Hello,

We rent cleaning machines to airports. Travellers at the gates leave their rubbish on the seats, because the fixed bins are too far off. We want a self-driving waste robot that does rounds among them, keeps general waste and recycling apart, and brings both to our staff. We would take 2,000 a year and hope to pay about 7,000 euros each. Luggage trolleys will hit them, so a dented waste compartment should be quick to exchange.

It must hold two standard 45-litre bags, with 11 kg in each. Both openings should be at least 170 mm across and no higher than 1.2 m, and travellers must see which one takes what. Airport security wants to see the bags without opening anything. Only staff may take them out, and one person should change both in two minutes. Staff lean on whatever they open: reckon with 100 N at its free edge. Half a litre leaking from a bag must stay inside, on ramps too, and a spilled coffee must not harm anything.

A charge should last 12 hours, and charging take 4 at most. The robot does up to 1.2 m/s on tile and carpet, climbs 1-in-12 ramps and crosses 8 mm door strips. It has to turn round in an 800 mm aisle, stay below 1.45 m so that people see over it, and weigh less than 60 kg empty, so that two of us can load it into a van.

It must stop for people and luggage, and never drive off a step. Anyone should be able to stop it by hand. With a flat battery, staff must still be able to wheel it away, and our fitters want to change the battery within 15 minutes, with the robot standing.

Kind regards

**Design reasoning**

**What a full robot asks of its wheels**

I budget 50 kg empty. With 22 kg of waste that makes 72 kg, or 706 N. A 1-in-12 ramp takes 706 × 0.083 = 59 N, carpet about 21 N (rolling resistance 0.03), and picking up speed at 0.5 m/s² another 36 N: 116 N in all. On 165 mm wheels that is 4.8 N m each, and 1.2 m/s is 139 rpm. The door sees 100 N at 422 mm from its hinge, or 42 N m.

**Two bags in an 800 mm aisle**

The bags hang one behind the other in a cabinet 432 mm wide, 520 deep and 760 high, between the legs of an arch that carries the screen. Side by side, the cabinet would be 520 mm wide, the arch over 586 mm, and the door would swing half a metre into the aisle. My layout has its price: the rear opening lies under the screen.

The drive wheels stand at mid-length, with a castor near each corner. The farthest point, a cabinet corner, is then √(216² + 260²) = 338 mm from the turning centre, a circle of 676 mm. Drive wheels 200 mm further back would make it √(216² + 460²) = 508 mm, and 1,016 mm is too much for the aisle.

**Driving without gears**

Each wheel holds an outer-rotor motor of 8 N m rated and 15 N m peak, against the 4.8 needed. A geared motor beside the wheel has no room: 30 mm lies between suspension and battery bay. At 1.2 m/s the motor generates 14.5 × 0.83 = 12 V, well below the battery's 25.6 V.

If a bump puts all the weight on two wheels, and I double it for the knock, a wheel takes 706 N. A trolley's shove adds up to half of that sideways at the floor, or 353 × 82.5 = 29,100 N mm. The 6002 and 6003 bearings sit 38 mm apart, and the worse loaded one takes 706 × 20 / 38 + 29,100 / 38 = 1,140 N, against static ratings near 3 kN. The 16 mm C45 axle, bored 9 mm for the motor lead, is clamped 33 mm from the tyre's middle: (706 × 33 + 29,100) / 318 mm³ = 165 MPa at its flat, about half of what C45 bears. Rotor shells and covers are die-cast aluminium, 4,000 of each a year, with their seats turned.

**Tyres that stay on the floor**

Wheels fixed rigidly among four castors would hang free at the foot of a ramp, where the floor lies 188 × 0.083 / 2 = 8 mm too low. So each wheel sits on a cast A356 rocker, with 9 mm of travel up and 10 down. The spring's 59 N acts at 168 mm from the pivot and the wheel at 100, which gives 99 N; with the wheel's own weight, a tyre presses with about 126 N. Together the tyres carry half the empty weight, and the castors keep the robot upright.

At a friction of 0.5 the grip is 126 N, against the 116 needed. The rocker's pivot lies 100 mm ahead of the wheel and 43 mm above the floor, so driving forward presses the tyres down further, while braking or reversing relieves them and leaves 126 / (1 + 0.5 × 0.43) = 104 N. At the ramp's foot the 126 N fall to about 97 N, where half the slope asks for 86.

**A base that sheds coffee**

A 3 mm steel plate carries castors, drives and battery. Eight posts lift an aluminium plate with the circuit boards above it. Skirt, nose, shell and deck are injection moulded. Formed sheet would need cheaper tools, but laps, sills and screw bosses would become extra pieces, and 2,000 a year pay for moulds.

The deck is domed. Its edge lies on foam tape ahead of the arch's feet and behind them, and its service hatch has a foam seal. The camera's recess drains through a pipe under the robot.

**A cabinet that trolleys may hit**

The price rules out motorised lids and press tools. The cabinet is laser-cut and bent from 304, 1 mm thick, with a 1.5 mm door. Painted mild steel would chip and then rust at the many cut edges. Round cut-outs show the bags, from 314 mm above the floor up to 634 mm in the door, where lock and braces follow, and up to 922 mm in the sides. Eight M6 screws hold the cabinet between the extruded uprights.

A slotted stay stops the door at 110 degrees on a lever of 122 mm, so leaning on it pulls 42 / 0.122 = 344 N. A square tube along the hinge side, with two braces across the door, takes the resulting twist.

**Changing bags**

Each bag is strapped to a ring in a sliding carrier. The front carrier draws out 101 mm and the rear one 359 mm, to stops that it is lifted over. Carriers and rails are alike for both places, which saves part numbers. A loose pan beneath holds 3.8 litres.

**Seeing people and edges**

Two lidars look round the robot, a depth camera looks ahead and up, and three sensors under the cabinet watch the floor. Braking at a friction of 0.5 gives 104 / 72 = 1.44 m/s², so 1.2 m/s takes 0.50 m, plus the sensors' delay. By estimate they see an edge 0.86 m ahead of the castors.

**Energy and cables**

The 20 Ah battery stores 512 Wh, or 43 W over 12 hours. Computer, sensors and display take 25.5 W, which leaves 17 W for driving and all losses. On carpet at full speed, driving takes 21 × 1.2 = 25 W, so the robot must stand for part of its round. Both motors at peak need 2 × (15 × 14.5 + 18² × 0.3) = 630 W, about 25 A on a 30 A fuse.

The head's leads climb inside the uprights. Motor leads leave through the hollow axles and have slack for the rockers. Two stop buttons lie in series, one behind the screen and one in front beside it. The front one is screwed into the crown before that goes on, since no nut could be reached inside. Either button cuts both the driver's supply and its enable; the motor windings are then shorted and brake. A switch at the rear lifts that short, even with a flat battery.

**Assembly and service**

Castors and drives go on the bottom plate, then posts, electronics, uprights, skirt, nose, shell and deck. Crown and head close the arch, the battery is lowered in, and the cabinet comes last. For a battery change, bags and pan come out, and the hatch lies below an opening in the cabinet's floor.

**Check against the brief**

- Bags: met. Each has 340 × 216 mm and 647 mm of depth, about 45.6 litres with its narrowed bottom. The 11 kg bend each rail's flange at 54 × 25 / 92 = 15 MPa, of the 210 that 304 bears.
- Openings: met, 196 mm across at 1,045 mm. Headroom over the rear one is only about 97 mm under the screen and 130 mm under the arch, so bulky recycling would end up in front, among general waste. This stays open: to pass 170 mm, screen and arch must rise by 73 mm, which adds to the tipping.
- Which takes what: met. The 10.1 inch screen alone would show it only to people in front, so a label frames each opening, black for general waste and yellow for recycling, with a pictogram on either side.
- View of the bags: met from both sides, where the cut-outs end 13 mm below the rails; ending at 634 mm, as in the door, they would show only the lower half. Each upright hides a strip of the rear bag. The cut-outs cost the sides some stiffness, which the test of the open door must include.
- Staff access: met, by a cam lock. Changing both bags in two minutes: to be tested.
- 100 N on the open door: missed at its top, 1,034 mm up. Pushed further open there, it tips the empty robot, since 103 N m meet only 490 × 0.167 = 82 N m. Lower down, to be tested; I expect 10 to 15 mm of give. For a drawn carrier, leant on 110 mm beyond the rails, it isn't shown: rail ends and hold-downs have to be worked out. The tipping calls for the broader stance described below.
- Half a litre of leakage: met standing, with about 0.55 litre held on a 1-in-12 ramp even when the robot stands slantwise on it. Slopping in a hard stop, and coffee on deck or head: to be tested. The joint between head and neck has no seal in the model yet and needs one.
- 12 hours: missed if it never pauses, and to be tested with pauses. Driving on carpet without a pause, it lasts 512 / 50.5 = 10 hours at best, and less once it must also carry ballast and hold brakes open: may it pause, or must the battery grow? Charging: met, 20 Ah / 8 A = 2.5 hours plus the tail.
- 1.2 m/s: met, with 12 V of the battery's 25.6. Ramps: met forwards on dry floors at 50 kg empty, where driving presses the tyres to 126 / (1 - 0.5 × 0.43) = 160 N of grip against 116. Ballasted to 60 kg, the full robot needs 804 × 0.113 + 82 × 0.5 = 132 N. Backwards, pulling away at 0.5 m/s² would take a friction of 0.57, so the controller must allow only 0.2 m/s² there: 80 + 14 = 94 N against 104 N of grip. Ballasted, that becomes 804 × 0.113 + 82 × 0.2 = 107 N, so the springs must then press harder.
- 8 mm strips: to be tested. From rest, a square edge asks about 200 N of the two front castors, more than the grip, so the robot must roll over it. The speed for that has to be worked out; stopped against a strip, it must back off for a run-up, or get larger castors.
- Aisle: met as drawn, 676 mm with the keys out, but to be checked with the larger base. Even at 60 kg, 100 N at the screen takes castor wheels 122,100 / 589 = 207 mm out. With 22 mm of trail their swivels then stand 207 mm across and 229 along, and 76 mm inside the base's corner, which makes a circle of 2 × (309 + 76) = 770 mm before any bumper. Height: met, 1,290 mm. Mass: 50 kg by estimate as drawn; larger base, ballast, brakes and bumper must share the 10 kg left.
- People, luggage and steps: missed close to the sides, where the lidars are blind, and to be tested elsewhere. Down a ramp, braking from 1.2 m/s would take 1.15 m before any delay, so the controller must hold the robot to 0.75 m/s there. At (104 - 59) / 72 = 0.63 m/s² that takes 0.45 m.
- Stop by hand: met on the level. The button behind the screen is hidden from the front, so the second one stands in view there, 1.2 m up. On a ramp the loaded robot still creeps once stopped, for want of a brake.
- Wheeling it when flat: met as drawn; with brakes fitted, staff must reach their hand release from outside, which is to be tested. Battery in 15 minutes: to be tested.
- Exchanging the cabinet: met, eight screws and one coupling once it is empty.
- Price: not costed; moulds and bought parts have to be priced for 2,000 a year before release. Toolless sheet metal, passive openings and shared pieces serve it.

Other trade-offs: there is no parking brake, and without power the loaded robot creeps down a ramp at about 59 / 675 = 0.09 m/s. Each drive wheel needs a spring-applied brake with a hand release. There is no bumper switch, and the lidars leave a blind wedge close to each side. Sensors must cover that wedge, and a bumper round the base must stop the motors. With its mass centred, the empty robot tips at about 490 × 166 / 1,221 = 67 N at the screen. A larger base with its castors further out, and low ballast, must raise this to over 100 N in every direction, which holds the open door too; both have to be worked out against aisle, 60 kg, grip and the drive wheels' travel. The shell encloses the uprights, so replacing it, or drawing out a wheel, means taking the cabinet and the crown off first.

The model below has none of these changes yet. Next:

1. Settle stance, ballast and springs, and find room for the brakes; the release waits for both.
2. Fit bumper and side sensors; it waits for these too.
3. Ask the buyer about pauses.

design.py (build123d, millimetres) builds the pieces and their assembly, and ends with product, the parts list, where each made piece names the folder of its shop programs. Its other words: bodies: what moves as one, the first standing still; joins: how the copies of a body hold; joints: a tree, each at 0 in the pose drawn; stops: copies that meet at the end of a range; loops: pins that close a linkage; rolls: how it runs on the floor; springs: their two ends; cables: drawn only; order: each copy with the way it comes from, and how far; show: about six seconds of the product at work; along: threaded on before the wire is fixed; carries: the load of its use; yearly: how many are made in a year; spec: the ratings, loads, sizes and flows of such a product; drives: what moves each axis; tools: tool points with their payload. Part 1 of 5:

FILE: design.py
"""A two-wheeled service robot that carries a two-bag waste cabinet under its arch. The nose points to -y."""

import math
from functools import cache, partial

from build123d import *


# Base: an outline of eight arcs, whose wall leans in above the skirt
BASE_L, BASE_W = 580, 535
END_R, SIDE_R, CORNER_R = 800, 1100, 115
WALL, WALL_LEAN, SEAM = 3, 3, 0.5
SKIRT_Z, SKIRT_TOP, SKIRT_TUCK, SKIRT_R, SKIRT_FLANGE = 22, 52, 8, 18, 36
LAP_H, LAP_T = 3, 1.2  # step joint between skirt and shell
NOSE_TOP, NOSE_END_Y, NOSE_RAKE, NOSE_R = 102, -178, 28, 22
SLIT_W, SLIT_H, SLIT_Z, SLIT_DEPTH, SLIT_WALL = 350, 20, 83, 16, 2.2
NOSE_TAB_X, NOSE_TAB_W, NOSE_TAB_T, NOSE_TAB_Z, NOSE_SCREW_INSET = 95, 24, 2.5, 56, 25
RIM_INSET, RIM_R = 13, 4
DECK_Z, DECK_FALL, DECK_DOME = 172, 5, 10
HUMP_H, HUMP_RISE, HUMP_DROP, HUMP_FLANK = 42, (-115, 0), (50, 165), (140, 222)
EMBLEM_W, EMBLEM_H, EMBLEM_Z, EMBLEM_R = 28, 36, 140, 4
LENS_FLANGE, LENS_T, LENS_BOSS_X, LENS_BOSS_H = (54, 40), 2, 22, 6
DISH_D, DISH_DEPTH, DISH_Y, DISH_Z, KEY_D = 70, 1, 26, 110, 26
KEY_THREAD, KEY_HOLE = 19, 19.2  # panel hole of a 19 mm push button
EYE_W, EYE_L, EYE_Y, EYE_Z, EYE_T, EYE_LEDGE, CAMERA_TILT = 84, 24, -200, 166, 2, 3, 52  # the depth camera's window, tilted forward from the level
SCOOP, SCOOP_Y, SCOOP_RAMP, SCOOP_WALL = (92, 56, 8), -214, 30, 2.5  # the recess that the window stands in
DRAIN, DRAIN_D, SPOUT_D, SPOUT_Z = (-41, -209.5), 6, 9, 138  # the recess drains at its lowest line, beside the window
PIPE_D, PIPE_WALL, PIPE_TOP, PIPE_WAY = 14, 1, 146, 16  # and a pipe leads that out under the robot
BAY_NOTCH_W, BAY_NOTCH_TOP = 216, 112  # opening for the rear panel
LUG_X, LUG_Y, LUG_Z, LUG_W, LUG_WALL, CUP_D = 192, 213, 161, 30, 2.5, 19
BOSS_D, BOSS_PILOT, BOSS_HOLE = 8.5, 3.3, 4.6  # for 4.2 screws
RIB_T, RIB_Z, RIB_X, RIB_END, PROP_D, PROP_AT, SPRUE_Y = 1.5, 165, 105, 250, 3.6, (131, 100), -30  # under the deck
SILL_W, SILL_T, SILL_LIP, SILL_ENDS, TAPE_W, TAPE_T, TAPE_FREE = 8, 2, 1.6, (-85, 135), 6, 1.4, 2  # sealed sills under the deck's edge, wherever the deck sheds to
HATCH, HATCH_WAY, HATCH_SCREW_X, HATCH_SCREW_INSET, HATCH_NOTCH = (270, 300, 20), (226, 256, 6), 70, 8, 11  # service hatch under the cabinet
LEDGE_Z, LEDGE_T, HATCH_SEAL_W, HATCH_SEAL_T, HATCH_SEAL_FREE, HATCH_RIB, WELL_D, INSERT = 173.5, 2.5, 6, 2, 3, 1.8, 8.5, (5, 6)
PLINTH_D, PLINTH_Z, CAP_Z, CAP_H, CAP_LEG_R, CAP_WALL = 104, 181, 201, 13, 40, 2.5  # rear lidar
CAP_LEG_ANGLE, CAP_FIN = 60, (1.8, 10)  # the cap's legs stand ahead, where the deck's humps hide the view and the front lidar looks; a fin, edge on, props it astern
PLINTH_R, LEDGE_R = 1.5, 1.2  # inside corners of the deck, half a wall; their outsides have one wall more
DRAFT = 1
EDGE_BREAK, FASTENER_HOLES = 0.25, (3.2, 9)  # brushed onto the cut edges of the sheets that hands meet, but for holes between these sizes

# Chassis
PLATE_T, PLATE_INSET, SKIRT_SCREW_INSET = 3, 22.5, 30
PLATE_Z = SKIRT_Z + WALL
FLOOR = PLATE_Z + PLATE_T
POST_AF, POST_L, POST_THREAD, POST_PILOT = 17, 102, 18, (8, 2.5)
FOOT_POST, END_POST = (220, 100), (68, 225)
SUPPORT_Z = FLOOR + POST_L
SHELF = SUPPORT_Z + PLATE_T
SUPPORT_INSET, SUPPORT_L = 14, 504
TAB_L, TAB_PLAY = 20, 0.2
WELL_X, WELL_L, KEY_WAY_D = 180, 154, 8  # the wells are open to the side, and a key reaches the clamps from above: a wheel draws out sideways
WELL_RELIEF = (2, 110)  # where the motor cover's screws pass
CASTOR_X, CASTOR_Y, CASTOR_OPENING, CASTOR_MOUTH, CASTOR_TURN = 167, 188, 114, 88, 45  # as far into the corners as the wheels can swivel
CASTOR_D, CASTOR_W, CASTOR_TRAIL, CASTOR_Z = 65, 24, 22, 85
CASTOR_PLATE, CASTOR_HOLES, CASTOR_HEAD_D, CASTOR_HEAD_H = (70, 50), (54, 34), 38, 34
STOOL_SPAN, STOOL_W, STOOL_T, STOOL_TAB_Y = 123, 52, 4, 15
BATTERY, BAY_T, BAY_H, BAY_PLAY, BAY_SEAT, PAD_FREE = (180, 170, 96), 2, 72, 1.5, 20, 10
LID, LID_Y, LID_SCREWS, LID_T, PAD = (224, 50, 12), -45, 208, 2, (150, 40, 5)
SOCKET_Y, DATA_X = 45, -45
DRIVER, DRIVER_Y, DRIVER_HOLES = (150, 97, 31), 160, (140, 70)
LIDAR_D, LIDAR_BASE, LIDAR_H, LIDAR_HOLES = 56, 24, 46, 28
LIDAR_Y, REAR_LIDAR_Y, STAND_T, STAND_H, STAND_W, STAND_SPAN, STAND_HOLES = -238, 215, 2, 22, 40, 60, 84
CAMERA, CAMERA_HOLES, CAMERA_FOOT_HOLES, CAMERA_FOOT_Y = (76, 18, 18), 45, 40, -213
PANEL_Y, PANEL_T, PANEL_W, PANEL_TOP, PANEL_FOOT_W, PANEL_HOLES, PANEL_Z = 273, 1.5, 226, 118, 90, 60, 85
SPEAKER_X, SPEAKER_D, JACK_X, JACK_D, SWITCH_HOLE, SWITCH_PITCH = 88, 36, 53, 16, (12.9, 19.2), 26
BLOCK, BLOCK_HOLES, CONTACT, CONTACT_PITCH, CONTACT_HOLES = (76, 42, 8), 66, (52, 10, 6), 20, 36
TERMINAL_SLEEVE, TERMINAL_WASHER, TERMINAL_HOLE = (7, 4.3, 9), (9, 4.3, 0.5), 7.5  # the sleeve stands 1 proud of the block, so that no plastic is clamped
RING_LUG, BARREL_X, BARREL = (9, 4.3, 1), 7.5, (4.6, 3.1, 9)
STANDOFF_H, BOARD_T = 7, 1.6
POWER_BOARD, POWER_AT, FUSE_PEG, FUSE_SCREW_X = (190, 80), (0, 136), (20.4, -13.25), 20
PLUG_PEG_D, PLUG_PEG_INSET = 3, 4.6  # for the Micro-Fit 3.0 socket of the 12 V lead
MOTION_BOARD, MOTION_AT = (72, 52), (-118, -141)
COMPUTER, COMPUTER_AT = (120, 80), (30, -132)
EMBLEM_BOARD, BOARD_EDGE = (54, 34), 4.5
POWER_PLUGS = {
    "battery": (0, -40), "battery data": (DATA_X, -40), "drive": (95, -10), "driver": (95, 12), "12 V": (95, 26), "control": (-95, -14), "stop": (-95, 11), "key": (-95, 24),
    "charge": (-75, 40), "dock": (-59, 40), "inhibit": (-45, 40), "switch": (76, 40),
}
MOTION_PLUGS = {"control": (0, 26), "computer": (36, -11), "floor": (14, -26), "emblem": (-16, -26)}
CABLE_HOLES, CABLE_HOLE_D = [(112, 125), (112, 153), (-71, 200), (74, 200), (-112, 162), (-54, -124)], 22

# In-wheel motor, along its own axis from the middle of the tyre outward
TRACK, WHEEL_D, TYRE_W, TREAD_T, TYRE_BAND, SPOKES, SPOKE_T = 410, 165, 45, 6, 3.5, 36, 3.5
RIM_D, RIM_BORE, RIM_END, RIM_WALL, RIM_MOUTH = 124, 116, 21.5, 3.5, -18
FLANGE_D, FLANGE_T, COVER_PCD, COVER_SCREWS, COVER_T, SPIGOT_H = 140, 6.5, 131, 6, 3.5, 3
OUTER_BEARING, OUTER_BEARING_Z = (15, 32, 9), 13.5  # 6002
INNER_BEARING, INNER_BEARING_Z = (17, 35, 10), -25  # 6003
HUB_D, HUB_END, COVER_HUB_D, COVER_HUB_END, RELIEF = 40, 28, 43, -28, 1.5
STATOR_D, STACK_Z, STACK_L, SLOTS, MAGNETS, AIR_GAP = 105, -9, 22, 27, 30, 0.5
AXLE_D, AXLE_BORE, AXLE_FLAT, COLLAR_D, SEAT_D, SEAT_Z, SEAT_FLAT = 16, 9, 6.5, 21.5, 18, 3, 8
LEAD_HOLE_D, LEAD_HOLE_Z, LEAD_HOLE_ANGLE, LEAD_D = 9, -17, 42, 7  # the lead has three cores of 1.5 mm2 and nine of 0.14
SPOT_FACE_W, SPOT_FACE_AT = 10, 10  # the flat that the lead's hole is drilled from: its width, and how far out it lies along the hole
CODE_RING, WAVE_WASHER, WAVES = (54, 42, 2), (20.4, 15.3, 0.35), 3
AXLE_Z = WHEEL_D / 2

# Suspension
ROCKER_X, ROCKER_W, ARM_W, ARM_WEB, LUG_T, CAST_DRAFT, CAST_STOCK = 150, 44, 26, 6, 12, 2, 1
PIVOT, PIVOT_D, PIVOT_BOSS_D, BUSH_D, BUSH_L, BUSH_FLANGE = (-100, 43), 12, 26, 14, 12, 1
SADDLE_L, SADDLE_H, SADDLE_TOP, CLAMP_H, CLAMP_GAP, CLAMP_HOLES = 46, 22, 82, 19, 1, (26, 30)
STRUT_Y, STRUT_Z, STRUT_L, STRUT_PIN_D, TAIL_D, EYE_D, CLEVIS_W = 68, 63, 100, 8, 20, 18, 20
SPRING_D, SPRING_WIRE, SPRING_COILS, SPRING_FREE, SPRING_L, SPRING_Z = 27, 2, 8, 115, 70, 16  # 59 N as fitted: 126 N on each tyre, and half of the empty weight on the castors
DAMPER_D, DAMPER_TOP, ROD_D, BUFFER_D, BUFFER_H = 18, 58, 6, 20, 8
CHEEK_GAP, SILL_Z, TOWER_W, TOWER_RISE, ROCKER_UP = 47, 45, 32, 7.5, 5.5
AXLE_SHOULDER = ROCKER_X + ROCKER_W / 2 - TRACK / 2
AXLE_END = AXLE_SHOULDER - ROCKER_W

# Arch: it leans back from the tops of its feet
ARCH_LEAN, ARCH_Y, ARCH_Z, ARCH_W = 5.5, 39, 186, 504
UPRIGHT_T, UPRIGHT_D, UPRIGHT_R, UPRIGHT_L = 33, 70, 10, 918
UPRIGHT_WALL, PORT_X, PORT_Y, PORT_D, PORT_THREAD = 2.5, 8.5, 26, 5, 18
UPRIGHT_X = (ARCH_W - UPRIGHT_T) / 2
CROWN_H, CROWN_T, CROWN_R, CROWN_INNER_R, CROWN_DRAFT = 127, 48, 106, 62, 1.5
CROWN_WALL, CROWN_PAD, CROWN_WINDOW, MAST_HOLES, MAST_HOLE_Y = 5.5, 11, (44, 20), 80, 10
TENON_L, TENON_W, TENON_R, TENON_SCREWS, TENON_PLAY, TENON_TIP, MAST_SEAT = 72, 41, 3, (30, 60), 0.5, 1.5, 1.5
FOOT_T, FOOT_X, FOOT_W, FOOT_L, FOOT_KNEES = 4, 225, 54, 228, (-84, -42, 84)
HARNESS_HOLE_D, HARNESS_HOLE_Z, RANGER_HOLE_Z = 16, 11, 88  # under the deck, and under the cabinet's floor
TRAY_POINTS, TRAY_PITCH, TRAY_NUT_D, TRAY_PLATE = (230, 690), 60, 9, (36, 90, 3)

# Head: x across, y up the screen, z out of the glass
HEAD_W, HEAD_H, HEAD_T, HEAD_R, HEAD_TILT, HEAD_Y, HEAD_Z = 250, 164, 20, 12, 33, 74, 1221.5
HEAD_SPLIT, HEAD_WALL, HEAD_EDGE_R, GLASS_T, GLASS_RIM = 9, 2.2, 6, 1.5, 3.3
GLASS_GAP, GASKET_T, GASKET_W = 1.1, 1, 5  # room round the glass, and its bed
LCD, HEAD_SCREWS, HEAD_BOSS_D, HEAD_PILOT = (228, 143, 4.5), (200, 116), 6, 2.3  # 10.1 inch panel
MAST_T, MAST_W, MAST_BACK, MAST_L, MAST_SCREWS_X, MAST_SCREW_Y, HEAD_WINDOW = 3, 110, 68, 36, (24, 44), 47, (22, 14)
HEAD_PLATE, HEAD_PLATE_T, HEAD_PLATE_WINDOW = (216, 132, 8), 3, (28, 22, 5)
NECK_W, NECK_H, NECK_BACK, NECK_R, NECK_WALL, NECK_SCREWS = 120, 37, 73, 12, 2.5, (94, 56)
STOP_AT, STOP_D, SKY_AT, SKY_D = (-20, 46), 16, (20, 46), 14  # stop button and upward camera
FRONT_STOP_AT = (-160, 102.4)  # the second stop button, on the crown's front beside the screen

# Cabinet
CAB_W, CAB_L, CAB_Z, CAB_TOP, CAB_R, SKIN = 432, 520, 285, 1045, 40, 1
MOUTH, MOUTH_Y, MOUTH_LIP = 196, 128, 10
MARK, MARK_T = (320, 240, 12), 0.3  # the label round each opening
DOOR_T, DOOR_W, DOOR_TOP, DOOR_R, DOOR_LIP = 1.5, 426, 1034, 30, 10
DOOR_FOOT, STAY_W, STAY_T, STAY_PIN_D, STAY_PLAY, STAY_BUSH, STAY_BOSS_D = 28, 22, 4, 8, 0.3, (15, 6), 40  # under the cabinet's floor
STAY_PIVOT, STAY_POST = (20, -248), (35, -210)  # on the door and on the floor: the stay stops the door on a lever of 122
DOOR_TUBE, DOOR_RIB_X, DOOR_RIB_TOP, BRACE_Z, BRACE_END = (20, 1.5, 2.5), -197, 917, (715, 855), 190  # square tube: side, wall and corner
RIVET_WAY_D, WEEP_D, FLOOR_NOTCH = 8, 6, (-177, -233)
HINGE_Z, HINGE_L, HINGE_PITCH, HINGE_T, KNUCKLE_D, DOOR_SWING = (453, 892), 50, 35, 2, 8, 110
DOOR_RIVET, SIDE_RIVET, HINGE_HOLE, HINGE_PIN_D = 11, 16, 4.3, 4
LOCK_X, LOCK_Z, LOCK_D, LOCK_FLATS, LOCK_L, CAM_L, CAM_T = 171, 686, 19, 16, 12, 38, 3
CAM_WASHER = (12, 4.3, 1.6)  # DIN 7349 M4
CAM_W, RAMP_AT, RAMP_ANGLE, RAMP_H = 18, 50, 20, 1.7  # the cam's ramp draws the door onto its seal
TRIM_T, STILE_Z, STILE_L, STILE_LEG, STILE_W, STILE_RIVET, HEADER_H, SEAL_T, SEAL_FREE = 1.5, 315, 612, 18, 30, 19, 28, 2, 3
SEAL = (CAB_W - 2 * CAB_R, 12, 2)
PAN_Z, PAN_H, RIVET_D, RIVET_HOLE, PAN_RIVET_Z, PAN_RIVETS, BACK_LIP = 291, 21, 4, 4.2, 302, (-200, -60, 200), 20
BACK_RIVETS, SILL_RIVETS = (345, 555, 765, 975), (-130, 0, 130)
SERVICE_WAY = (300, 330, 25)  # in the cabinet's floor, over the deck's hatch
DRIP_PAN, DRIP_H, DRIP_T, DRIP_RIM, DRIP_R, DRIP_DRAFT, SUMP_H, SUMP_DRAFT = (380, 490), 22, 2, 8, 30, 5, 5, 15
RAIL_Z, RAIL_W, RAIL_H, RAIL_L, RAIL_Y, RAIL_STOP = 935, 25, 24, 486, -5, (9, 10)
KEEPER_X, KEEPER_L, KEEPER_LIFT, KEEPER_FUNNEL, KEEPER_TAB, KEEPER_TABS = 206, 436, 6, (12, 40), 12, (-180, 0, 180)  # the hold-down on each rail
CARRIER_T, CARRIER_W, CARRIER_L, CARRIER_H, CARRIER_PLAY, PULL_H, PULL_W = 2, 373, 256, 56, 1, 25, 358
RUNNER_X, RUNNER_TAPER, HANDHOLD, CARRIER_LUG = 202, (8, 16), (180, 30), (16, 4.5)
BAG, BAG_Y, BAG_R, BAG_Z, BAG_FILM = (340, 216), 129, 24, 345, 0.3  # wherever the shut door lets a carrier stand, its mouth lies 7 inside the bag
RING_WALL, RING_SPIGOT, RING_STEP, RING_NECK, RING_LIP, STRAP = 2.5, 6, 4, 10, 5, (8, 3)
RANGER, RANGER_HOLES, RANGER_X, RANGER_Y, RANGER_TILT = (26, 12, 7), 18, 110, (-212, 235), 30  # floor sensors under the cabinet, two ahead and one behind
RANGER_TAB, RANGER_DROP = (32, 16, 18), 11  # their brackets: width, foot and flange
RANGER_LEAD_D, RANGER_LEAD_X, RANGER_LEAD_DROP, RANGER_CLIP_Y = 3, 200, 3.5, (-160, -15, 190)
FIELD_W, FIELD_Z, FIELD_H = 366, 312, 322
UPPER_FIELD = (640, 7 / 8)  # the sides repeat the cut-outs up to the rails: foot and scale
BUBBLES = [  # round cut-outs of door and sides: across, height, diameter
    (-162, 602, 40), (-136, 626, 16), (-86, 631, 44), (-121, 599, 22), (-72, 582, 42), (-22, 608, 34), (25, 619, 34), (82, 595, 42),
    (153, 607, 64), (6, 569, 34), (45, 576, 20), (-36, 576, 14), (-132, 562, 20), (-101, 548, 16), (-170, 542, 38), (-122, 512, 42),
    (-41, 520, 70), (55, 517, 72), (125, 535, 42), (165, 540, 18), (157, 500, 38), (-168, 497, 14), (-82, 482, 20), (-151, 470, 20),
    (-113, 461, 28), (-4, 463, 40), (54, 436, 54), (106, 464, 36), (169, 450, 42), (164, 405, 34), (112, 409, 32), (-12, 410, 36),
    (-71, 431, 54), (-131, 421, 38), (-172, 436, 30), (-168, 399, 14), (-142, 377, 40), (-101, 392, 20), (-63, 377, 40), (0, 350, 42),
    (73, 365, 68), (148, 351, 62), (109, 324, 20), (28, 327, 20), (-43, 328, 16), (-79, 331, 32), (-122, 331, 32), (-168, 335, 36),
]

CLEAR = {3: 3.4, 4: 4.5, 5: 5.5, 6: 6.6}  # ISO 273 clearance holes
CLINCH = {3: 4.2, 4: 5.4, 5: 6.4}  # holes for self-clinching nuts and standoffs
SIDES = (1, -1)
UP = (Align.CENTER, Align.CENTER, Align.MIN)
DOWN = (Align.CENTER, Align.CENTER, Align.MAX)


def tan(degrees):
    return math.tan(math.radians(degrees))


def corners(x, y):
    return [(sx * x, sy * y) for sy in (-1, 1) for sx in SIDES]


def grid(size, at=(0, 0)):
    return [(at[0] + x, at[1] + y) for x, y in corners(size[0] / 2, size[1] / 2)]


def board_holes(size, at=(0, 0)):
    return grid((size[0] - 2 * BOARD_EDGE, size[1] - 2 * BOARD_EDGE), at)


def corner_centre():
    """Where the base's corner arc has its centre, so that it touches the side arc and the end arc."""
    side, end = Vector(BASE_W / 2 - SIDE_R, 0), Vector(0, BASE_L / 2 - END_R)
    a, b, way = SIDE_R - CORNER_R, END_R - CORNER_R, (end - side).normalized()
    along = (a * a - b * b + (end - side).length ** 2) / (2 * (end - side).length)
    return side + way * along + Vector(-way.Y, way.X) * math.sqrt(a * a - along * along)


def end_y(x, inset):
    return BASE_L / 2 - END_R + math.sqrt((END_R - inset) ** 2 - x * x)


def side_x(y, inset):
    return BASE_W / 2 - SIDE_R + math.sqrt((SIDE_R - inset) ** 2 - y * y)


def lean(z):
    return (z - SKIRT_TOP) * tan(WALL_LEAN)


def arch_y(z):
    return ARCH_Y + (z - ARCH_Z) * tan(ARCH_LEAN)


def swung(degrees):
    """Where the strut's lower pin lies when the rocker has turned so far."""
    return Vector(PIVOT) + (Vector(STRUT_Y, STRUT_Z) - Vector(PIVOT)).rotate(Axis.Z, degrees)


def strut_stroke(degrees):
    return (Vector(STRUT_Y, STRUT_Z + STRUT_L) - swung(degrees)).length - STRUT_L


# Places that several pieces share
TAIL_ARM = Vector(STRUT_Y, STRUT_Z) - Vector(PIVOT)
ROCKER_DOWN = math.degrees(math.asin((FLOOR + BUFFER_H + TAIL_D / 2 - PIVOT[1]) / TAIL_ARM.length) - math.atan2(TAIL_ARM.Y, TAIL_ARM.X))
POSTS = corners(*FOOT_POST) + corners(*END_POST)
CASTORS = corners(CASTOR_X, CASTOR_Y)
STOOLS = [Pos(x, y) * Rot(0, 0, math.copysign(CASTOR_TURN, -x * y)) for x, y in CASTORS]
LUGS = corners(LUG_X, LUG_Y)
CHEEKS = [s * ROCKER_X + k * (CHEEK_GAP + PLATE_T) / 2 for s in SIDES for k in SIDES]
SKIRT_SCREWS = corners(side_x(125, SKIRT_SCREW_INSET), 125) + corners(62, end_y(62, SKIRT_SCREW_INSET))
NOSE_SCREWS = [(s * NOSE_TAB_X, -end_y(NOSE_TAB_X, NOSE_SCREW_INSET)) for s in SIDES]
PANEL_SCREWS = [(s * PANEL_HOLES / 2, PANEL_Y - 27) for s in SIDES]
STANDS = [(0, LIDAR_Y, FLOOR), (0, REAR_LIDAR_Y, SHELF)]
STAND_SCREWS = [(s * STAND_HOLES / 2, y, z) for _, y, z in STANDS for s in SIDES]
CAMERA_SCREWS = [(s * CAMERA_FOOT_HOLES / 2, CAMERA_FOOT_Y) for s in SIDES]
HATCH_SCREWS = corners(HATCH_SCREW_X, HATCH[1] / 2 - HATCH_SCREW_INSET) + [(s * (HATCH[0] / 2 - HATCH_SCREW_INSET), 0) for s in SIDES]
PROPS = [(-PROP_AT[0], SPRUE_Y), *corners(*PROP_AT)]
POWER_HOLES = board_holes(POWER_BOARD) + [(s * FUSE_SCREW_X, BOARD_EDGE - POWER_BOARD[1] / 2) for s in SIDES]  # two more screws take the push on the fuses
STANDOFFS = [(POWER_AT[0] + x, POWER_AT[1] + y) for x, y in POWER_HOLES] + board_holes(MOTION_BOARD, MOTION_AT) + board_holes(COMPUTER, COMPUTER_AT)
CAP_LEGS = [(CAP_LEG_R * math.sin(math.radians(a)), -CAP_LEG_R * math.cos(math.radians(a))) for a in (0, CAP_LEG_ANGLE, -CAP_LEG_ANGLE)]
ARCH = Pos(0, ARCH_Y, ARCH_Z) * Rot(-ARCH_LEAN, 0, 0)
MAST = ARCH * Pos(0, 0, UPRIGHT_L + CROWN_H - MAST_SEAT)
CROWN_STOP = Pos(FRONT_STOP_AT[0], -UPRIGHT_D / 2, FRONT_STOP_AT[1]) * Rot(90, 0, 0)  # as seen from the crown
FRONT_STOP = ARCH * Pos(0, 0, UPRIGHT_L) * CROWN_STOP
HEAD = Pos(0, HEAD_Y, HEAD_Z) * Rot(90 - HEAD_TILT, 0, 0)
GLASS, GLASS_R = (HEAD_W - 2 * GLASS_RIM, HEAD_H - 2 * GLASS_RIM), HEAD_R - GLASS_RIM
GLASS_LEDGE, LCD_FLOOR = -GLASS_T - GASKET_T, -GLASS_T - LCD[2] - SEAM
HEAD_BACK = Plane(MAST.inverse() * HEAD * Pos(0, 0, -HEAD_T))
EMBLEM = Pos(0, lean(EMBLEM_Z) - BASE_L / 2, EMBLEM_Z) * Rot(-90 - WALL_LEAN, 0, 0)
DISH = Pos(side_x(DISH_Y, lean(DISH_Z) + DISH_DEPTH), DISH_Y, DISH_Z) * Rot(0, 0, math.degrees(DISH_Y / SIDE_R)) * Rot(0, 90 - WALL_LEAN, 0)
KEY = Pos(-DISH.position.X, DISH_Y, DISH_Z) * Rot(0, 0, -math.degrees(DISH_Y / SIDE_R)) * Rot(0, WALL_LEAN - 90, 0)
EYE = Pos(0, EYE_Y, EYE_Z) * Rot(CAMERA_TILT, 0, 0)
LENS = EYE * Pos(0, -1, -SCOOP_WALL - 1)  # the camera sees from 14 to 62 degrees above the level: seats and tables, from over 1 m away
TRAY_HOLES = [at + s * TRAY_PITCH / 2 for at in TRAY_POINTS for s in SIDES]
INSIDE, FRONT, BACK = CAB_W / 2 - SKIN, -CAB_L / 2, CAB_L / 2
PIN_X, PIN_Y = -INSIDE + TRIM_T + KNUCKLE_D / 2, FRONT + DOOR_T + HINGE_T - KNUCKLE_D / 2
HINGE_RIVETS = [z + s * HINGE_PITCH / 2 for z in HINGE_Z for s in SIDES]
JAMB_Y, STILE_Y = FRONT + DOOR_LIP + SEAM, PIN_Y + SIDE_RIVET + STILE_RIVET
HINGE_POST = (2 * SKIN + DOOR_TUBE[0] / 2 - INSIDE, STILE_Y + DOOR_TUBE[0] / 2, PAN_Z + SKIN)
DOOR_RIB_Y = FRONT + DOOR_T + HINGE_T + DOOR_TUBE[0] / 2
RAIL_TOP = RAIL_Z + TRIM_T
CARRIER_Z = RAIL_TOP + CARRIER_H
CARRIER_STOP = RAIL_L / 2 - RAIL_Y - RAIL_STOP[1] - CARRIER_LUG[0] / 2  # how far ahead of the middle a carrier's centre gets
STAY_SHUT = Vector(STAY_POST) - Vector(STAY_PIVOT)
STAY_OPEN = Vector(STAY_POST) - Vector(PIN_X, PIN_Y) - (Vector(STAY_PIVOT) - Vector(PIN_X, PIN_Y)).rotate(Axis.Z, -DOOR_SWING)
LEAD_X, LEAD_CLIP_Y = 104.5, 72


# Shapes that several pieces share
def plan(inset):
    """The base's outline from above, drawn in by inset."""
    corner = corner_centre()
    side, end = Vector(BASE_W / 2 - SIDE_R, 0), Vector(0, BASE_L / 2 - END_R)
    a, b = (corner + (corner - centre).normalized() * (CORNER_R - inset) for centre in (side, end))
    with BuildSketch() as outline:
        with BuildLine():
            for s in SIDES:
                RadiusArc((s * a.X, -s * a.Y), (s * a.X, s * a.Y), inset - SIDE_R)
                RadiusArc((s * a.X, s * a.Y), (s * b.X, s * b.Y), inset - CORNER_R)
                RadiusArc((s * b.X, s * b.Y), (-s * b.X, s * b.Y), inset - END_R)
                RadiusArc((-s * b.X, s * b.Y), (-s * a.X, s * a.Y), inset - CORNER_R)
        make_face()
    return outline.sketch


def drum(z0, inset0, z1, inset1):
    """A solid of the base's outline between two heights."""
    with BuildPart() as body:
        loft([Pos(0, 0, z0) * plan(inset0), Pos(0, 0, z1) * plan(inset1)], ruled=True)
    return body.part


def wall_body(depth, z0, z1):
    """All that lies deeper than depth under the base's leaning wall."""
    return drum(z0, depth + lean(z0), z1, depth + lean(z1))


def ease(value, start, end):
    t = min(max((value - start) / (end - start), 0), 1)
    return t * t * (3 - 2 * t)


def hump(y):
    return HUMP_H * (ease(y, *HUMP_RISE) - ease(y, *HUMP_DROP))


def rim_z(y):
    return DECK_Z - DECK_FALL * (y / (BASE_L / 2 - RIM_INSET)) ** 2 + hump(y)


def deck_z(x, y):
    """The deck is gently domed, and its flanks climb to the rim at the feet of the arch."""
    dome = 1 - (x / (BASE_W / 2 - RIM_INSET)) ** 4 - (y / (BASE_L / 2 - RIM_INSET)) ** 4
    return rim_z(y) - hump(y) * (1 - ease(abs(x), *HUMP_FLANK)) + DECK_DOME * dome


def under(height, x, y, depth):
    """The height at depth under a sloping face."""
    return height(x, y) - depth * math.hypot(1, height(x + 0.5, y) - height(x - 0.5, y), height(x, y + 0.5) - height(x, y - 0.5))


def below_rim(depth):
    """All that lies deeper than depth under the shell's rim."""
    with BuildPart() as body:
        with BuildSketch(Plane.YZ.offset(-BASE_W)):
            with BuildLine():
                rim = Spline([(y, under(lambda _, v: rim_z(v), 0, y, depth)) for y in range(-300, 301, 15)])
                Polyline(rim @ 1, (300, 0), (-300, 0), rim @ 0)
            make_face()
        extrude(amount=2 * BASE_W, dir=(1, 0, 0))
    return body.part


@cache
def below_deck(depth, to=None):
    """All that lies deeper than depth under the deck's face, or the layer between two depths."""
    sections, across = [], range(-260, 261, 13)
    for y in range(-285, 286, 19):
        top, bottom = ([Vector(x, y, under(deck_z, x, y, d)) for x in across] for d in (depth, to or 0))
        curve = Edge.make_spline(top, parameters=list(across))
        floor = Edge.make_spline(bottom, parameters=list(across)) if to else Edge.make_line((across[0], y, 0), (across[-1], y, 0))
        sections.append(Wire([curve, Edge.make_line(curve @ 1, floor @ 1), floor, Edge.make_line(floor @ 0, curve @ 0)]))
    return Solid.make_loft(sections)


def strip(points, t, r):
    """The section of a bent sheet: points run along its middle, and r is the inside radius."""
    points = [Vector(p) for p in points]
    ways = [(b - a).normalized() for a, b in zip(points, points[1:])]
    normals = [Vector(-w.Y, w.X) for w in ways]
    mitres = [normals[0], *((a + b) / (1 + a.dot(b)) for a, b in zip(normals, normals[1:])), normals[-1]]
    left, right = ([p + m * (s * t / 2) for p, m in zip(points, mitres)] for s in SIDES)
    with BuildSketch() as section:
        Polygon(*right, *left[::-1], align=None)
        for k in range(1, len(ways)):
            inner, outer = (left[k], right[k]) if ways[k - 1].cross(ways[k]).Z > 0 else (right[k], left[k])
            fillet(section.vertices().sort_by_distance(inner)[0], r)
            fillet(section.vertices().sort_by_distance(outer)[0], r + t)
    return section.sketch


def channel(width, web, tips, t, r=None):
    """The section of a channel: its width and the height of its web are outside sizes, and its legs end at tips."""
    x, z = (width - t) / 2, web + math.copysign(t / 2, tips - web)
    return strip([(-x, tips), (-x, z), (x, z), (x, tips)], t, r or t)


def break_edges(blank, t):
    """A sheet, t thick, with its cut edges broken on both skins; the holes of screws, rivets and clinch nuts stay square."""
    with BuildPart() as sheet:
        add(blank)
        cut, beside = {face: 2 * face.area < t * sum(edge.length for edge in face.edges()) for face in sheet.faces()}, {}
        for face in cut:
            for edge in face.edges():
                if not (edge.is_closed and FASTENER_HOLES[0] < edge.length / math.pi < FASTENER_HOLES[1]):
                    beside.setdefault(edge, []).append(face)
        rims = [edge for edge, faces in beside.items() if sorted(cut[face] for face in faces) == [False, True] and abs(faces[0].normal_at(edge @ 0.5).dot(faces[1].normal_at(edge @ 0.5))) < 0.1]
        chamfer(rims, EDGE_BREAK)
    return sheet.part


def half_section(points):
    """Half the section of a turned piece, from radii and heights."""
    with BuildSketch(Plane.XZ) as section:
        Polygon(*points, align=None)
    return section.sketch


def sector(r, start, end):
    with BuildSketch() as shape:
        with BuildLine():
            arc = CenterArc((0, 0), r, start, end - start)
            Polyline(arc @ 1, (0, 0), arc @ 0)
        make_face()
    return shape.sketch


# Mouldings of the base
def nose_outline(margin):
    """What lies within the nose's edge as seen from the side, widened by margin."""
    top, end = NOSE_TOP + margin, NOSE_END_Y + margin
    with BuildPart() as body:
        with BuildSketch(Plane.YZ) as side:
            Polygon((-BASE_L, SKIRT_Z), (end + NOSE_RAKE * (SKIRT_TOP - SKIRT_Z) / (NOSE_TOP - SKIRT_TOP), SKIRT_Z), (end - NOSE_RAKE, top), (-BASE_L, top), align=None)
            fillet(side.vertices().group_by(Axis.Y)[-1].sort_by(Axis.X)[-1], NOSE_R + margin)
        extrude(amount=BASE_W, both=True)
    return body.part


def lap_rebate():
    return drum(SKIRT_TOP - 1, WALL - LAP_T - 0.3, SKIRT_TOP + LAP_H + 0.3, WALL - LAP_T - 0.2)


def skirt_body(depth):
    z = SKIRT_Z + depth
    with BuildPart() as body:
        add(drum(z, depth + SKIRT_TUCK * (SKIRT_TOP - z) / (SKIRT_TOP - SKIRT_Z), SKIRT_TOP, depth))
        fillet(body.edges().group_by(Axis.Z)[0], SKIRT_R - depth)
    return body.part


def make_skirt():
    with BuildPart() as skirt:
        add(skirt_body(0))
        add(drum(SKIRT_TOP, WALL - LAP_T, SKIRT_TOP + LAP_H, WALL - LAP_T + 0.1))
        add(skirt_body(WALL), mode=Mode.SUBTRACT)
        add(drum(SKIRT_TOP, WALL, SKIRT_TOP + LAP_H, WALL - 0.1), mode=Mode.SUBTRACT)
        extrude(plan(SKIRT_FLANGE), amount=SKIRT_TOP, mode=Mode.SUBTRACT)
        with Locations(*CASTORS):  # room round the castors' sweep
            Cylinder(CASTOR_OPENING / 2 + 1, SKIRT_TOP, align=UP, mode=Mode.SUBTRACT)
        with Locations(*[(x, y, PLATE_Z) for x, y in NOSE_SCREWS]):
            Cone(BOSS_D / 2 + 0.4, BOSS_D / 2, NOSE_TAB_Z - PLATE_Z, align=UP)
            Cone(BOSS_PILOT / 2 - 0.2, BOSS_PILOT / 2 + 0.1, NOSE_TAB_Z - PLATE_Z, align=UP, mode=Mode.SUBTRACT)
        with Locations(*SKIRT_SCREWS):
            Hole(CLEAR[4] / 2)
    return skirt.part


def slit_body(margin, draft):
    """The lidar's slit, which narrows towards its ends, from ahead of the nose inward."""
    x, z = SLIT_W / 2 + margin, SLIT_H / 2 + margin
    with BuildPart() as body:
        with BuildSketch(Plane((0, -BASE_L / 2 - 1, SLIT_Z), (1, 0, 0), (0, 1, 0))) as mouth:
            Polygon((-x, -z), (-x / 2, -z), (x / 2, -z), (x, -z), (x, -z / 4 + margin), (x / 2, z), (-x / 2, z), (-x, -z / 4 + margin), align=None)
            fillet(mouth.vertices().filter_by(lambda v: abs(v.X) > x - 1), 2 + margin)
        extrude(amount=60, taper=draft)
    return body.part


def make_nose():
    with BuildPart() as nose:
        add(wall_body(0, SKIRT_TOP + SEAM, NOSE_TOP + 1))
        add(nose_outline(0), mode=Mode.INTERSECT)
        with BuildPart(mode=Mode.SUBTRACT):
            add(wall_body(WALL, SKIRT_TOP, NOSE_TOP + 2))
            with BuildPart(mode=Mode.SUBTRACT):
                add(slit_body(SLIT_WALL, DRAFT))
                add(wall_body(SLIT_DEPTH, SKIRT_TOP, NOSE_TOP), mode=Mode.SUBTRACT)
            for x, y in NOSE_SCREWS:  # tabs with open slots
                with BuildSketch(Plane((x, y + 5, NOSE_TAB_Z + NOSE_TAB_T / 2), (1, 0, 0), (0, -1, 0))):
                    Rectangle(NOSE_TAB_W, NOSE_TAB_T - 0.15)
                extrude(amount=NOSE_SCREW_INSET + 8, taper=-0.6, mode=Mode.SUBTRACT)
        add(lap_rebate(), mode=Mode.SUBTRACT)
        add(slit_body(0, DRAFT / 2), mode=Mode.SUBTRACT)
        with BuildSketch(Plane.XY.offset(NOSE_TAB_Z - 1)):
            for x, y in NOSE_SCREWS:
                with Locations((x, y + 5)):
                    SlotCenterToCenter(10, BOSS_HOLE, rotation=90)
        extrude(amount=NOSE_TAB_T + 2, mode=Mode.SUBTRACT)
    return nose.part


def lug_slot(x, y, width):
    """From a cup outward, through the shell's corner."""
    way = Vector(x, y) - Vector(math.copysign(corner_centre().X, x), math.copysign(corner_centre().Y, y))
    with BuildSketch() as slot:
        with Locations(Vector(x, y) + way.normalized() * 30):
            SlotCenterToCenter(60, width, rotation=math.degrees(math.atan2(way.Y, way.X)))
    return slot.sketch


def lug_tab(x, y):
    """The tab that carries a cup, from the shell's corner inward."""
    with BuildSketch() as tab:
        add(lug_slot(x, y, LUG_W))
        add(plan(RIM_INSET - LUG_WALL), mode=Mode.INTERSECT)
    return tab.sketch


def rear_notch(margin=0):
    with BuildPart() as body:
        with BuildSketch(Plane.XZ.offset(-BASE_L / 2 + 30)) as notch:
            Polygon(*[(s * (BAY_NOTCH_W / 2 + margin + (BAY_NOTCH_TOP - z) * tan(WALL_LEAN)), z) for s, z in ((-1, SKIRT_Z), (1, SKIRT_Z), (1, BAY_NOTCH_TOP + margin), (-1, BAY_NOTCH_TOP + margin))], align=None)
            fillet(notch.vertices().group_by(Axis.Y)[-1], 8 + margin)
        extrude(amount=-60)
    return body.part


def side_openings():
    """What the mould's slides form: the emblem's window, and the round recess on each side with the power key's hole."""
    with BuildPart() as emblem:
        with BuildSketch(Plane((0, -BASE_L / 2 - 1, EMBLEM_Z), (1, 0, 0), (0, 1, 0))):
            RectangleRounded(EMBLEM_W + 0.8, EMBLEM_H + 0.8, EMBLEM_R + 0.4)
        extrude(amount=12, taper=DRAFT)
    with BuildPart() as left:
        with Locations(DISH):
            Cone(DISH_D / 2 - 2, DISH_D / 2 + 4, 3 * DISH_DEPTH, align=UP)
    with BuildPart() as right:
        with Locations(KEY):
            Cone(DISH_D / 2 - 2, DISH_D / 2 + 4, 3 * DISH_DEPTH, align=UP)
        with Locations(Pos((KEY * Pos(0, 0, (DISH_DEPTH - WALL) / 2)).position) * Rot(0, 90, 0)):
            Cylinder(KEY_HOLE / 2, 2 * WALL)
    return emblem.part, left.part, right.part


def sill_band(outer, inner, ends=SILL_ENDS):
    """What lies between two insets of the base's outline, ahead of the arch's feet or behind them."""
    with BuildPart() as body:
        with BuildSketch():
            for y in ends:
                with Locations((0, y + math.copysign(BASE_L / 4, y))):
                    Rectangle(BASE_W, BASE_L / 2)
            add(plan(outer), mode=Mode.INTERSECT)
            add(plan(inner), mode=Mode.SUBTRACT)
        extrude(amount=CAB_Z)
    return body.part


def deck_seal(end):
    """Foam tape on a sill, which the deck squeezes."""
    inner = RIM_INSET + SILL_W - SEAM
    with BuildPart() as seal:
        add(below_deck(WALL + TAPE_T - TAPE_FREE, WALL + TAPE_T))
        add(sill_band(inner - TAPE_W, inner, [end]), mode=Mode.INTERSECT)
    return seal.part


@cache
def shell_blank():
    """The white shell as the two halves of its mould form it."""
    top = DECK_Z + HUMP_H + 5
    with BuildPart() as shell:
        add(wall_body(0, SKIRT_TOP + SEAM, top))
        add(below_rim(0), mode=Mode.INTERSECT)
        fillet([e for e in shell.edges() if e.bounding_box().min.Z > LUG_Z], RIM_R)
        with BuildPart(mode=Mode.SUBTRACT):
            add(wall_body(WALL, SKIRT_TOP, top))
            add(below_rim(WALL), mode=Mode.INTERSECT)
        with BuildPart():  # a lip hangs from the rim at each corner
            for x, y in LUGS:
                extrude(Pos(0, 0, LUG_Z) * lug_tab(x, y), amount=rim_z(y) - LUG_Z - 2)
            add(sill_band(RIM_INSET - SILL_LIP, RIM_INSET + SILL_W) & below_rim(2) - below_deck(WALL + TAPE_T + SILL_T))  # and so do the sills
        with BuildPart(mode=Mode.SUBTRACT):
            extrude(Pos(0, 0, LUG_Z + LUG_WALL) * plan(RIM_INSET), amount=top)
            add(sill_band(0, RIM_INSET + SILL_W) & below_deck(WALL + TAPE_T), mode=Mode.SUBTRACT)
        rise = LUG_Z + LUG_WALL - SHELF
        with Locations(*[(x, y, SHELF) for x, y in LUGS]):
            Cone(CUP_D / 2, CUP_D / 2 + rise * tan(2 * DRAFT), rise, align=UP)
            Hole(BOSS_HOLE / 2, depth=WALL + 1)
            with Locations((0, 0, WALL)):
                Cone(CUP_D / 2 - LUG_WALL, CUP_D / 2 - LUG_WALL + rise * tan(2 * DRAFT), rise, align=UP, mode=Mode.SUBTRACT)
        add([lap_rebate(), nose_outline(SEAM), rear_notch()], mode=Mode.SUBTRACT)
    return shell.part


def make_shell():
    with BuildPart() as shell:
        add(shell_blank())
        add(side_openings(), mode=Mode.SUBTRACT)
    return shell.part


def deck_outline(margin=0):
    with BuildSketch() as outline:
        add(plan(RIM_INSET + SEAM + margin))
        with Locations(*[(s * (UPRIGHT_X + 10), arch_y(DECK_Z + HUMP_H - 2)) for s in SIDES]):
            RectangleRounded(UPRIGHT_T + 20 + 2 * (SEAM + margin), UPRIGHT_D + 2 * (1 + margin), UPRIGHT_R + margin, mode=Mode.SUBTRACT)
    return outline.sketch


def plinth(depth):
    """The round, flat seat of the rear lidar's cap."""
    with BuildPart() as body:
        with Locations((0, REAR_LIDAR_Y, PLINTH_Z - depth)):
            Cone(PLINTH_D / 2 + 3 - depth, PLINTH_D / 2 - depth, 24, align=DOWN)
        fillet(body.edges().group_by(Axis.Z)[-1], PLINTH_R + WALL - depth)
    return body.part


def scoop(depth):
    """The window's recess and all within depth of it: a slanted back, and a ramp that rises to the deck ahead."""
    foot = (EYE * Pos(0, -EYE_L / 2 - 1.5)).position
    with BuildPart() as body:
        with BuildSketch(Plane.XY.offset(foot.Z - 2 * SCOOP_WALL)):
            with Locations((0, SCOOP_Y)):
                RectangleRounded(SCOOP[0] + 2 * depth, SCOOP[1] + 2 * depth, SCOOP[2] + depth)
        extrude(amount=35, taper=-3 * DRAFT)
        split(bisect_by=Plane(EYE).offset(-depth))
        split(bisect_by=Plane(Pos(foot) * Rot(-SCOOP_RAMP, 0, 0)).offset(-depth))
    return body.part


def widened(size, margin):
    """A rounded rectangle, from its width, length and radius."""
    with BuildSketch() as outline:
        RectangleRounded(size[0] + 2 * margin, size[1] + 2 * margin, size[2] + margin)
    return outline.sketch


def hatch_pocket(depth):
    """The room of the hatch and all within depth of it."""
    with BuildPart() as body:
        extrude(Pos(0, 0, LEDGE_Z - depth) * widened(HATCH, SEAM + depth), amount=15, taper=-DRAFT)
        fillet(body.edges().group_by(Axis.Z)[0], LEDGE_R + depth)
    return body.part


def make_deck():
    (insert_d, insert_l), rib = INSERT, RIB_END - HATCH[1] / 2
    with BuildPart() as deck:
        add(below_deck(0, WALL))
        extrude(deck_outline(), amount=CAB_Z, mode=Mode.INTERSECT)
        with BuildPart():
            add(plinth(0))
            add(below_deck(WALL / 2), mode=Mode.SUBTRACT)
        fillet(deck.edges(Select.NEW), PLINTH_R)
        add(plinth(WALL), mode=Mode.SUBTRACT)
        with BuildPart():
            add(hatch_pocket(LEDGE_T))
            add(below_deck(WALL / 2), mode=Mode.INTERSECT)
        fillet(deck.edges(Select.NEW), LEDGE_R)
        with BuildPart():
            add(scoop(SCOOP_WALL))
            with BuildSketch(Plane.XY.offset(RIB_Z)):  # ribs
                with Locations(*corners(RIB_X, RIB_END - rib / 2)):
                    Rectangle(RIB_T, rib)
            extrude(amount=18, taper=-DRAFT / 2)
            with Locations(*[(x, y, SHELF + WALL) for x, y in LUGS]):
                Cone(BOSS_D / 2, BOSS_D / 2 + 0.4, 40, align=UP)
            with Locations(*[(x, y, SHELF + SEAM) for x, y in PROPS]):  # props under the hatch's ledge; the first is the sprue
                Cone(PROP_D / 2, PROP_D / 2 + 0.4, LEDGE_Z - SHELF - 1, align=UP)
            with Locations(*[(x, y, LEDGE_Z) for x, y in HATCH_SCREWS]):
                Cone(insert_d - 0.2, insert_d, insert_l + 4, align=DOWN)
            with Locations((*DRAIN, SPOUT_Z)):
                Cone(SPOUT_D / 2 - 0.2, SPOUT_D / 2 + 0.2, EYE_Z - SPOUT_Z, align=UP)
            add(below_deck(WALL / 2), mode=Mode.INTERSECT)
        add([scoop(0), hatch_pocket(0)], mode=Mode.SUBTRACT)
        with Locations((*DRAIN, SPOUT_Z)):
            Cone(DRAIN_D / 2 - 0.2, DRAIN_D / 2 + 0.2, EYE_Z - SPOUT_Z, align=UP, mode=Mode.SUBTRACT)
        with BuildSketch(Plane.XY.offset(SHELF)):
            add(widened(HATCH_WAY, 0))
            with Locations((0, EYE_Y)):
                RectangleRounded(EYE_W - EYE_L + 6, (EYE_L - 2 * EYE_LEDGE) * math.cos(math.radians(CAMERA_TILT)), 3)
            with Locations((0, REAR_LIDAR_Y)):
                Circle(LIDAR_D / 2 + 4)
                with Locations(*CAP_LEGS):
                    Circle(BOSS_HOLE / 2)
        extrude(amount=CAP_Z - SHELF, mode=Mode.SUBTRACT)
        with Locations(*[(x, y, LEDGE_Z) for x, y in HATCH_SCREWS]):
            Hole(insert_d / 2, depth=insert_l + 2)
        for x, y in LUGS:
            with Locations((x, y, SHELF + WALL)):
                Cone(BOSS_PILOT / 2 + 0.1, BOSS_PILOT / 2 - 0.2, deck_z(x, y) - WALL - 1 - SHELF - WALL, align=UP, mode=Mode.SUBTRACT)
    return deck.part


HATCH_SEAL = tuple(size + 2 * (1 + HATCH_SEAL_W) for size in HATCH_WAY[:2]) + (1 + HATCH_SEAL_W,)


def make_hatch_seal():
    with BuildPart() as seal:
        extrude(widened(HATCH_SEAL, 0), amount=HATCH_SEAL_FREE)
        extrude(widened(HATCH_SEAL, -HATCH_SEAL_W), amount=HATCH_SEAL_FREE, mode=Mode.SUBTRACT)
    return seal.part

def make_hatch():
    """Lies flush in the deck, over battery and fuses. Its screws' wells stand on the ledge, and its rib presses the seal."""
    with BuildPart() as hatch:
        add(below_deck(0, WALL))
        extrude(widened(HATCH, 0), amount=CAB_Z, mode=Mode.INTERSECT)
        with BuildPart():
            for s, mode in zip(SIDES, (Mode.ADD, Mode.SUBTRACT)):
                extrude(Pos(0, 0, LEDGE_Z + HATCH_SEAL_T) * widened(HATCH_SEAL, (s * HATCH_RIB - HATCH_SEAL_W) / 2), amount=8, taper=-s * DRAFT, mode=mode)
            with Locations(*[(x, y, LEDGE_Z) for x, y in HATCH_SCREWS]):
                Cone(WELL_D / 2 + 2, WELL_D / 2 + 2.2, 10, align=UP)
            with Locations((0, 0, LEDGE_Z)):  # the sprue's stub
                Cone(PROP_D / 2, PROP_D / 2 + 0.2, 10, align=UP)
            add(below_deck(WALL / 2), mode=Mode.INTERSECT)
        with Locations(*[(x, y, LEDGE_Z + LEDGE_T) for x, y in HATCH_SCREWS]):
            Cone(WELL_D / 2, WELL_D / 2 + 0.2, 10, align=UP, mode=Mode.SUBTRACT)
            Hole(CLEAR[4] / 2, depth=LEDGE_T)
        with Locations((0, HATCH[1] / 2)):  # for a fingertip
            Cylinder(HATCH_NOTCH, CAB_Z, align=UP, mode=Mode.SUBTRACT)
    return hatch.part


def make_camera_window():
    with BuildPart() as window:
        with BuildSketch():
            SlotOverall(EYE_W, EYE_L)
        extrude(amount=EYE_T)
    return window.part


def cap_body(depth):
    with BuildPart() as body:
        with Locations((0, 0, CAP_Z - PLINTH_Z)):
            Cone(PLINTH_D / 2 - depth, PLINTH_D / 2 - 1 - depth, CAP_H - depth, align=UP)
        fillet(body.edges().group_by(Axis.Z)[-1], 7 - depth)
    return body.part


def make_lidar_cap():
    """Keeps drips off the rear lidar, which scans behind its three legs and past its fin."""
    leg = CAP_Z + CAP_H - CAP_WALL - PLINTH_Z
    with BuildPart() as cap:
        add(cap_body(0))
        add(cap_body(CAP_WALL), mode=Mode.SUBTRACT)
        with Locations(*CAP_LEGS):
            Cone(BOSS_D / 2 - 0.4, BOSS_D / 2, leg, align=UP)
            Cone(BOSS_PILOT / 2 + 0.1, BOSS_PILOT / 2 - 0.2, leg, align=UP, mode=Mode.SUBTRACT)
        with BuildPart():
            add(cap_body(CAP_WALL / 2))
            Cylinder(PLINTH_D / 2, CAP_Z - PLINTH_Z, align=UP)
            with BuildSketch(Plane.XY.offset(leg)):
                with Locations((0, CAP_LEG_R)):
                    Rectangle(*CAP_FIN, align=(Align.CENTER, Align.MIN))
            extrude(amount=-leg, taper=DRAFT / 2, mode=Mode.INTERSECT)
    return cap.part


def make_emblem_lens():
    """Its face lies at z = 0, and its flange is bonded to the inside of the shell."""
    with BuildPart() as lens:
        with BuildSketch(Plane.XY.offset(WALL + SEAM)):
            RectangleRounded(*LENS_FLANGE, EMBLEM_R)
        extrude(amount=LENS_T)
        with BuildSketch(Plane.XY.offset(WALL + SEAM)):
            RectangleRounded(EMBLEM_W, EMBLEM_H, EMBLEM_R)
        extrude(amount=-WALL - SEAM, taper=4 * DRAFT)
        with BuildSketch(Plane.XY.offset(WALL + SEAM + LENS_T)):
            RectangleRounded(EMBLEM_W - 2 * LENS_T, EMBLEM_H - 2 * LENS_T, EMBLEM_R - LENS_T / 2)
        extrude(amount=-WALL - SEAM, taper=4 * DRAFT, mode=Mode.SUBTRACT)
        with Locations(*[(s * LENS_BOSS_X, 0, WALL + SEAM + LENS_T) for s in SIDES]):
            Cone(2.5, 2.35, LENS_BOSS_H, align=UP)
            Cylinder(0.85, LENS_BOSS_H, align=UP, mode=Mode.SUBTRACT)
    return lens.part


# Arch
def upright_section():
    with BuildSketch() as section:
        RectangleRounded(UPRIGHT_T, UPRIGHT_D, UPRIGHT_R)
        with BuildSketch(mode=Mode.SUBTRACT) as room:  # with four open screw ports
            RectangleRounded(UPRIGHT_T - 2 * UPRIGHT_WALL, UPRIGHT_D - 2 * UPRIGHT_WALL, UPRIGHT_R - UPRIGHT_WALL)
            with Locations(*corners(PORT_X + 5, PORT_Y + 5)):
                RectangleRounded(10 + PORT_D + 2 * UPRIGHT_WALL, 10 + PORT_D + 2 * UPRIGHT_WALL, PORT_D / 2 + UPRIGHT_WALL, mode=Mode.SUBTRACT)
            fillet(room.vertices().filter_by(lambda v: abs(v.X) > UPRIGHT_T / 2 - UPRIGHT_WALL - 0.1 or abs(v.Y) > UPRIGHT_D / 2 - UPRIGHT_WALL - 0.1), 1)
            for x, y in corners(PORT_X, PORT_Y):
                with Locations(Pos(x, y) * Rot(0, 0, math.degrees(math.atan2(-y, -x * 3)))):
                    Circle(PORT_D / 2)
                    Rectangle(PORT_D + 0.5, PORT_D / 2, align=(Align.MIN, Align.CENTER))
    return section.sketch


def make_upright():
    """Its -x face looks at the cabinet."""
    inner = Plane.YZ.offset(-UPRIGHT_T / 2)
    with BuildPart() as upright:
        extrude(upright_section(), amount=UPRIGHT_L)
        with Locations(*corners(PORT_X, PORT_Y)):
            Cylinder(3, PORT_THREAD, align=UP, mode=Mode.SUBTRACT)
        with BuildSketch(inner):
            with Locations((0, HARNESS_HOLE_Z), (0, RANGER_HOLE_Z)):
                Circle(HARNESS_HOLE_D / 2)
            with Locations(*[(0, z) for z in TRAY_HOLES]):
                Circle(TRAY_NUT_D / 2)
            with Locations(*[(0, UPRIGHT_L - z) for z in TENON_SCREWS]):
                Circle(CLEAR[5] / 2)
        extrude(amount=UPRIGHT_WALL + 1, mode=Mode.SUBTRACT)
    return upright.part


def crown_bow(depth):
    """The crown from the front, depth inside its outline."""
    outer, inner, low, top, soffit = ARCH_W / 2 - depth, ARCH_W / 2 - UPRIGHT_T + depth, -3 * UPRIGHT_R, CROWN_H - depth, CROWN_H - CROWN_T + depth
    with BuildSketch() as bow:
        Polygon((outer, low), (outer, top), (-outer, top), (-outer, low), (-inner, low), (-inner, soffit), (inner, soffit), (inner, low), align=None)
        fillet(bow.vertices().filter_by(lambda v: abs(v.Y - soffit) < 0.01), CROWN_INNER_R + depth)
        fillet(bow.vertices().group_by(Axis.Y)[-1], CROWN_R - depth)
    return bow.sketch


def crown_body(depth, foot=0):
    """All that lies deeper than depth under the crown's skin, from foot upward."""
    half = UPRIGHT_D / 2 - depth
    with BuildPart() as body:
        loft([Plane.XZ * crown_bow(depth), Plane.XZ.offset(half) * crown_bow(depth + half * tan(CROWN_DRAFT))], ruled=True)
        fillet(body.edges().group_by(Axis.Y)[0].filter_by(lambda e: e.center().Z > -2 * UPRIGHT_R), UPRIGHT_R - depth)
        mirror(about=Plane.XZ)
        split(bisect_by=Plane.XY.offset(foot))
    return body.part


def tenon(x0, x1, width, z0, z1, r):
    """A bar at each end of the crown, with draft from the parting."""
    with BuildPart() as body:
        with BuildSketch(Plane.XY.offset(z0)) as section:
            slope = width / 2 * tan(CROWN_DRAFT)
            Polygon((x0, 0), (x0 + slope, -width / 2), (x1 - slope, -width / 2), (x1, 0), (x1 - slope, width / 2), (x0 + slope, width / 2), align=None)
            fillet(section.vertices().filter_by(lambda v: abs(v.Y) > 1), r)
        extrude(amount=z1 - z0)
        mirror(about=Plane.YZ)
    return body.part


TENON_IN = UPRIGHT_X - UPRIGHT_T / 2 + UPRIGHT_WALL
TENON_OUT = UPRIGHT_X + UPRIGHT_T / 2 - UPRIGHT_WALL - TENON_PLAY


def crown_room(past):
    """The sand core's room, which runs on by past through both tenons and the window."""
    with BuildPart() as room:
        add(crown_body(CROWN_WALL, CROWN_WALL))
        with BuildSketch(Plane.XY.offset(CROWN_H - CROWN_PAD)):
            with GridLocations(MAST_HOLES, 1, 2, 1):
                Rectangle(14, UPRIGHT_D)
        extrude(amount=CROWN_PAD, taper=-30, mode=Mode.SUBTRACT)
        add(tenon(TENON_IN + 7, TENON_OUT - 4, TENON_W - 8, -TENON_L - past, CROWN_WALL + 1, 3))
        with BuildSketch(Plane.XY.offset(CROWN_H - CROWN_PAD)):
            RectangleRounded(*CROWN_WINDOW, 6)
        extrude(amount=CROWN_PAD + past)
    return room.part


def make_crown():
    with BuildPart() as crown:
        add(crown_body(0))
        with BuildSketch():  # milled tenons
            with GridLocations(TENON_IN + TENON_OUT, 1, 2, 1):
                RectangleRounded(TENON_OUT - TENON_IN, TENON_W, TENON_R)
        extrude(amount=-TENON_L)
        chamfer(crown.edges().group_by(Axis.Z)[0], TENON_TIP)
        with Locations((0, 0, CROWN_H)):  # the head's seat
            Box(NECK_W + 2, UPRIGHT_D, MAST_SEAT, align=DOWN, mode=Mode.SUBTRACT)
        add(crown_room(1), mode=Mode.SUBTRACT)
        with BuildSketch(Plane.YZ):
            with Locations(*[(0, -z) for z in TENON_SCREWS]):
                Circle(2.5)
        extrude(amount=TENON_IN + 9, both=True, mode=Mode.SUBTRACT)
        with Locations(*[(s * MAST_HOLES / 2, MAST_HOLE_Y, CROWN_H) for s in SIDES]):
            Cylinder(3, CROWN_PAD + 1, align=DOWN, mode=Mode.SUBTRACT)
        with Locations(CROWN_STOP):  # tapped M16 x 1 for the front stop button
            Cylinder(STOP_D / 2, CROWN_WALL + 1, align=DOWN, mode=Mode.SUBTRACT)
    return crown.part


# Head
def head_slab(depth, z0, z1):
    """The head's outline, depth under its edge, drafted away from the seam at z0."""
    with BuildPart() as body:
        with BuildSketch(Plane.XY.offset(z0)):
            RectangleRounded(HEAD_W - 2 * depth, HEAD_H - 2 * depth, max(HEAD_R - depth, 1.5))
        extrude(amount=z1 - z0, taper=DRAFT)
    return body.part


def lcd_pocket(margin, z):
    with BuildPart() as body:
        with BuildSketch(Plane.XY.offset(z)):
            RectangleRounded(LCD[0] + 2 * margin, LCD[1] + 2 * margin, 0.5 + margin)
        extrude(amount=GLASS_LEDGE - z, taper=-DRAFT)
    return body.part


def glass_outline(margin=0):
    with BuildSketch() as outline:
        RectangleRounded(*(size + 2 * margin for size in GLASS), GLASS_R + margin)
    return outline.sketch


def make_display_gasket():
    """Double-sided foam tape, which beds and holds the glass."""
    with BuildPart() as gasket:
        extrude(glass_outline(), amount=GASKET_T)
        with BuildSketch():
            RectangleRounded(*(size - 2 * GASKET_W for size in GLASS), 1)
        extrude(amount=GASKET_T, mode=Mode.SUBTRACT)
    return gasket.part
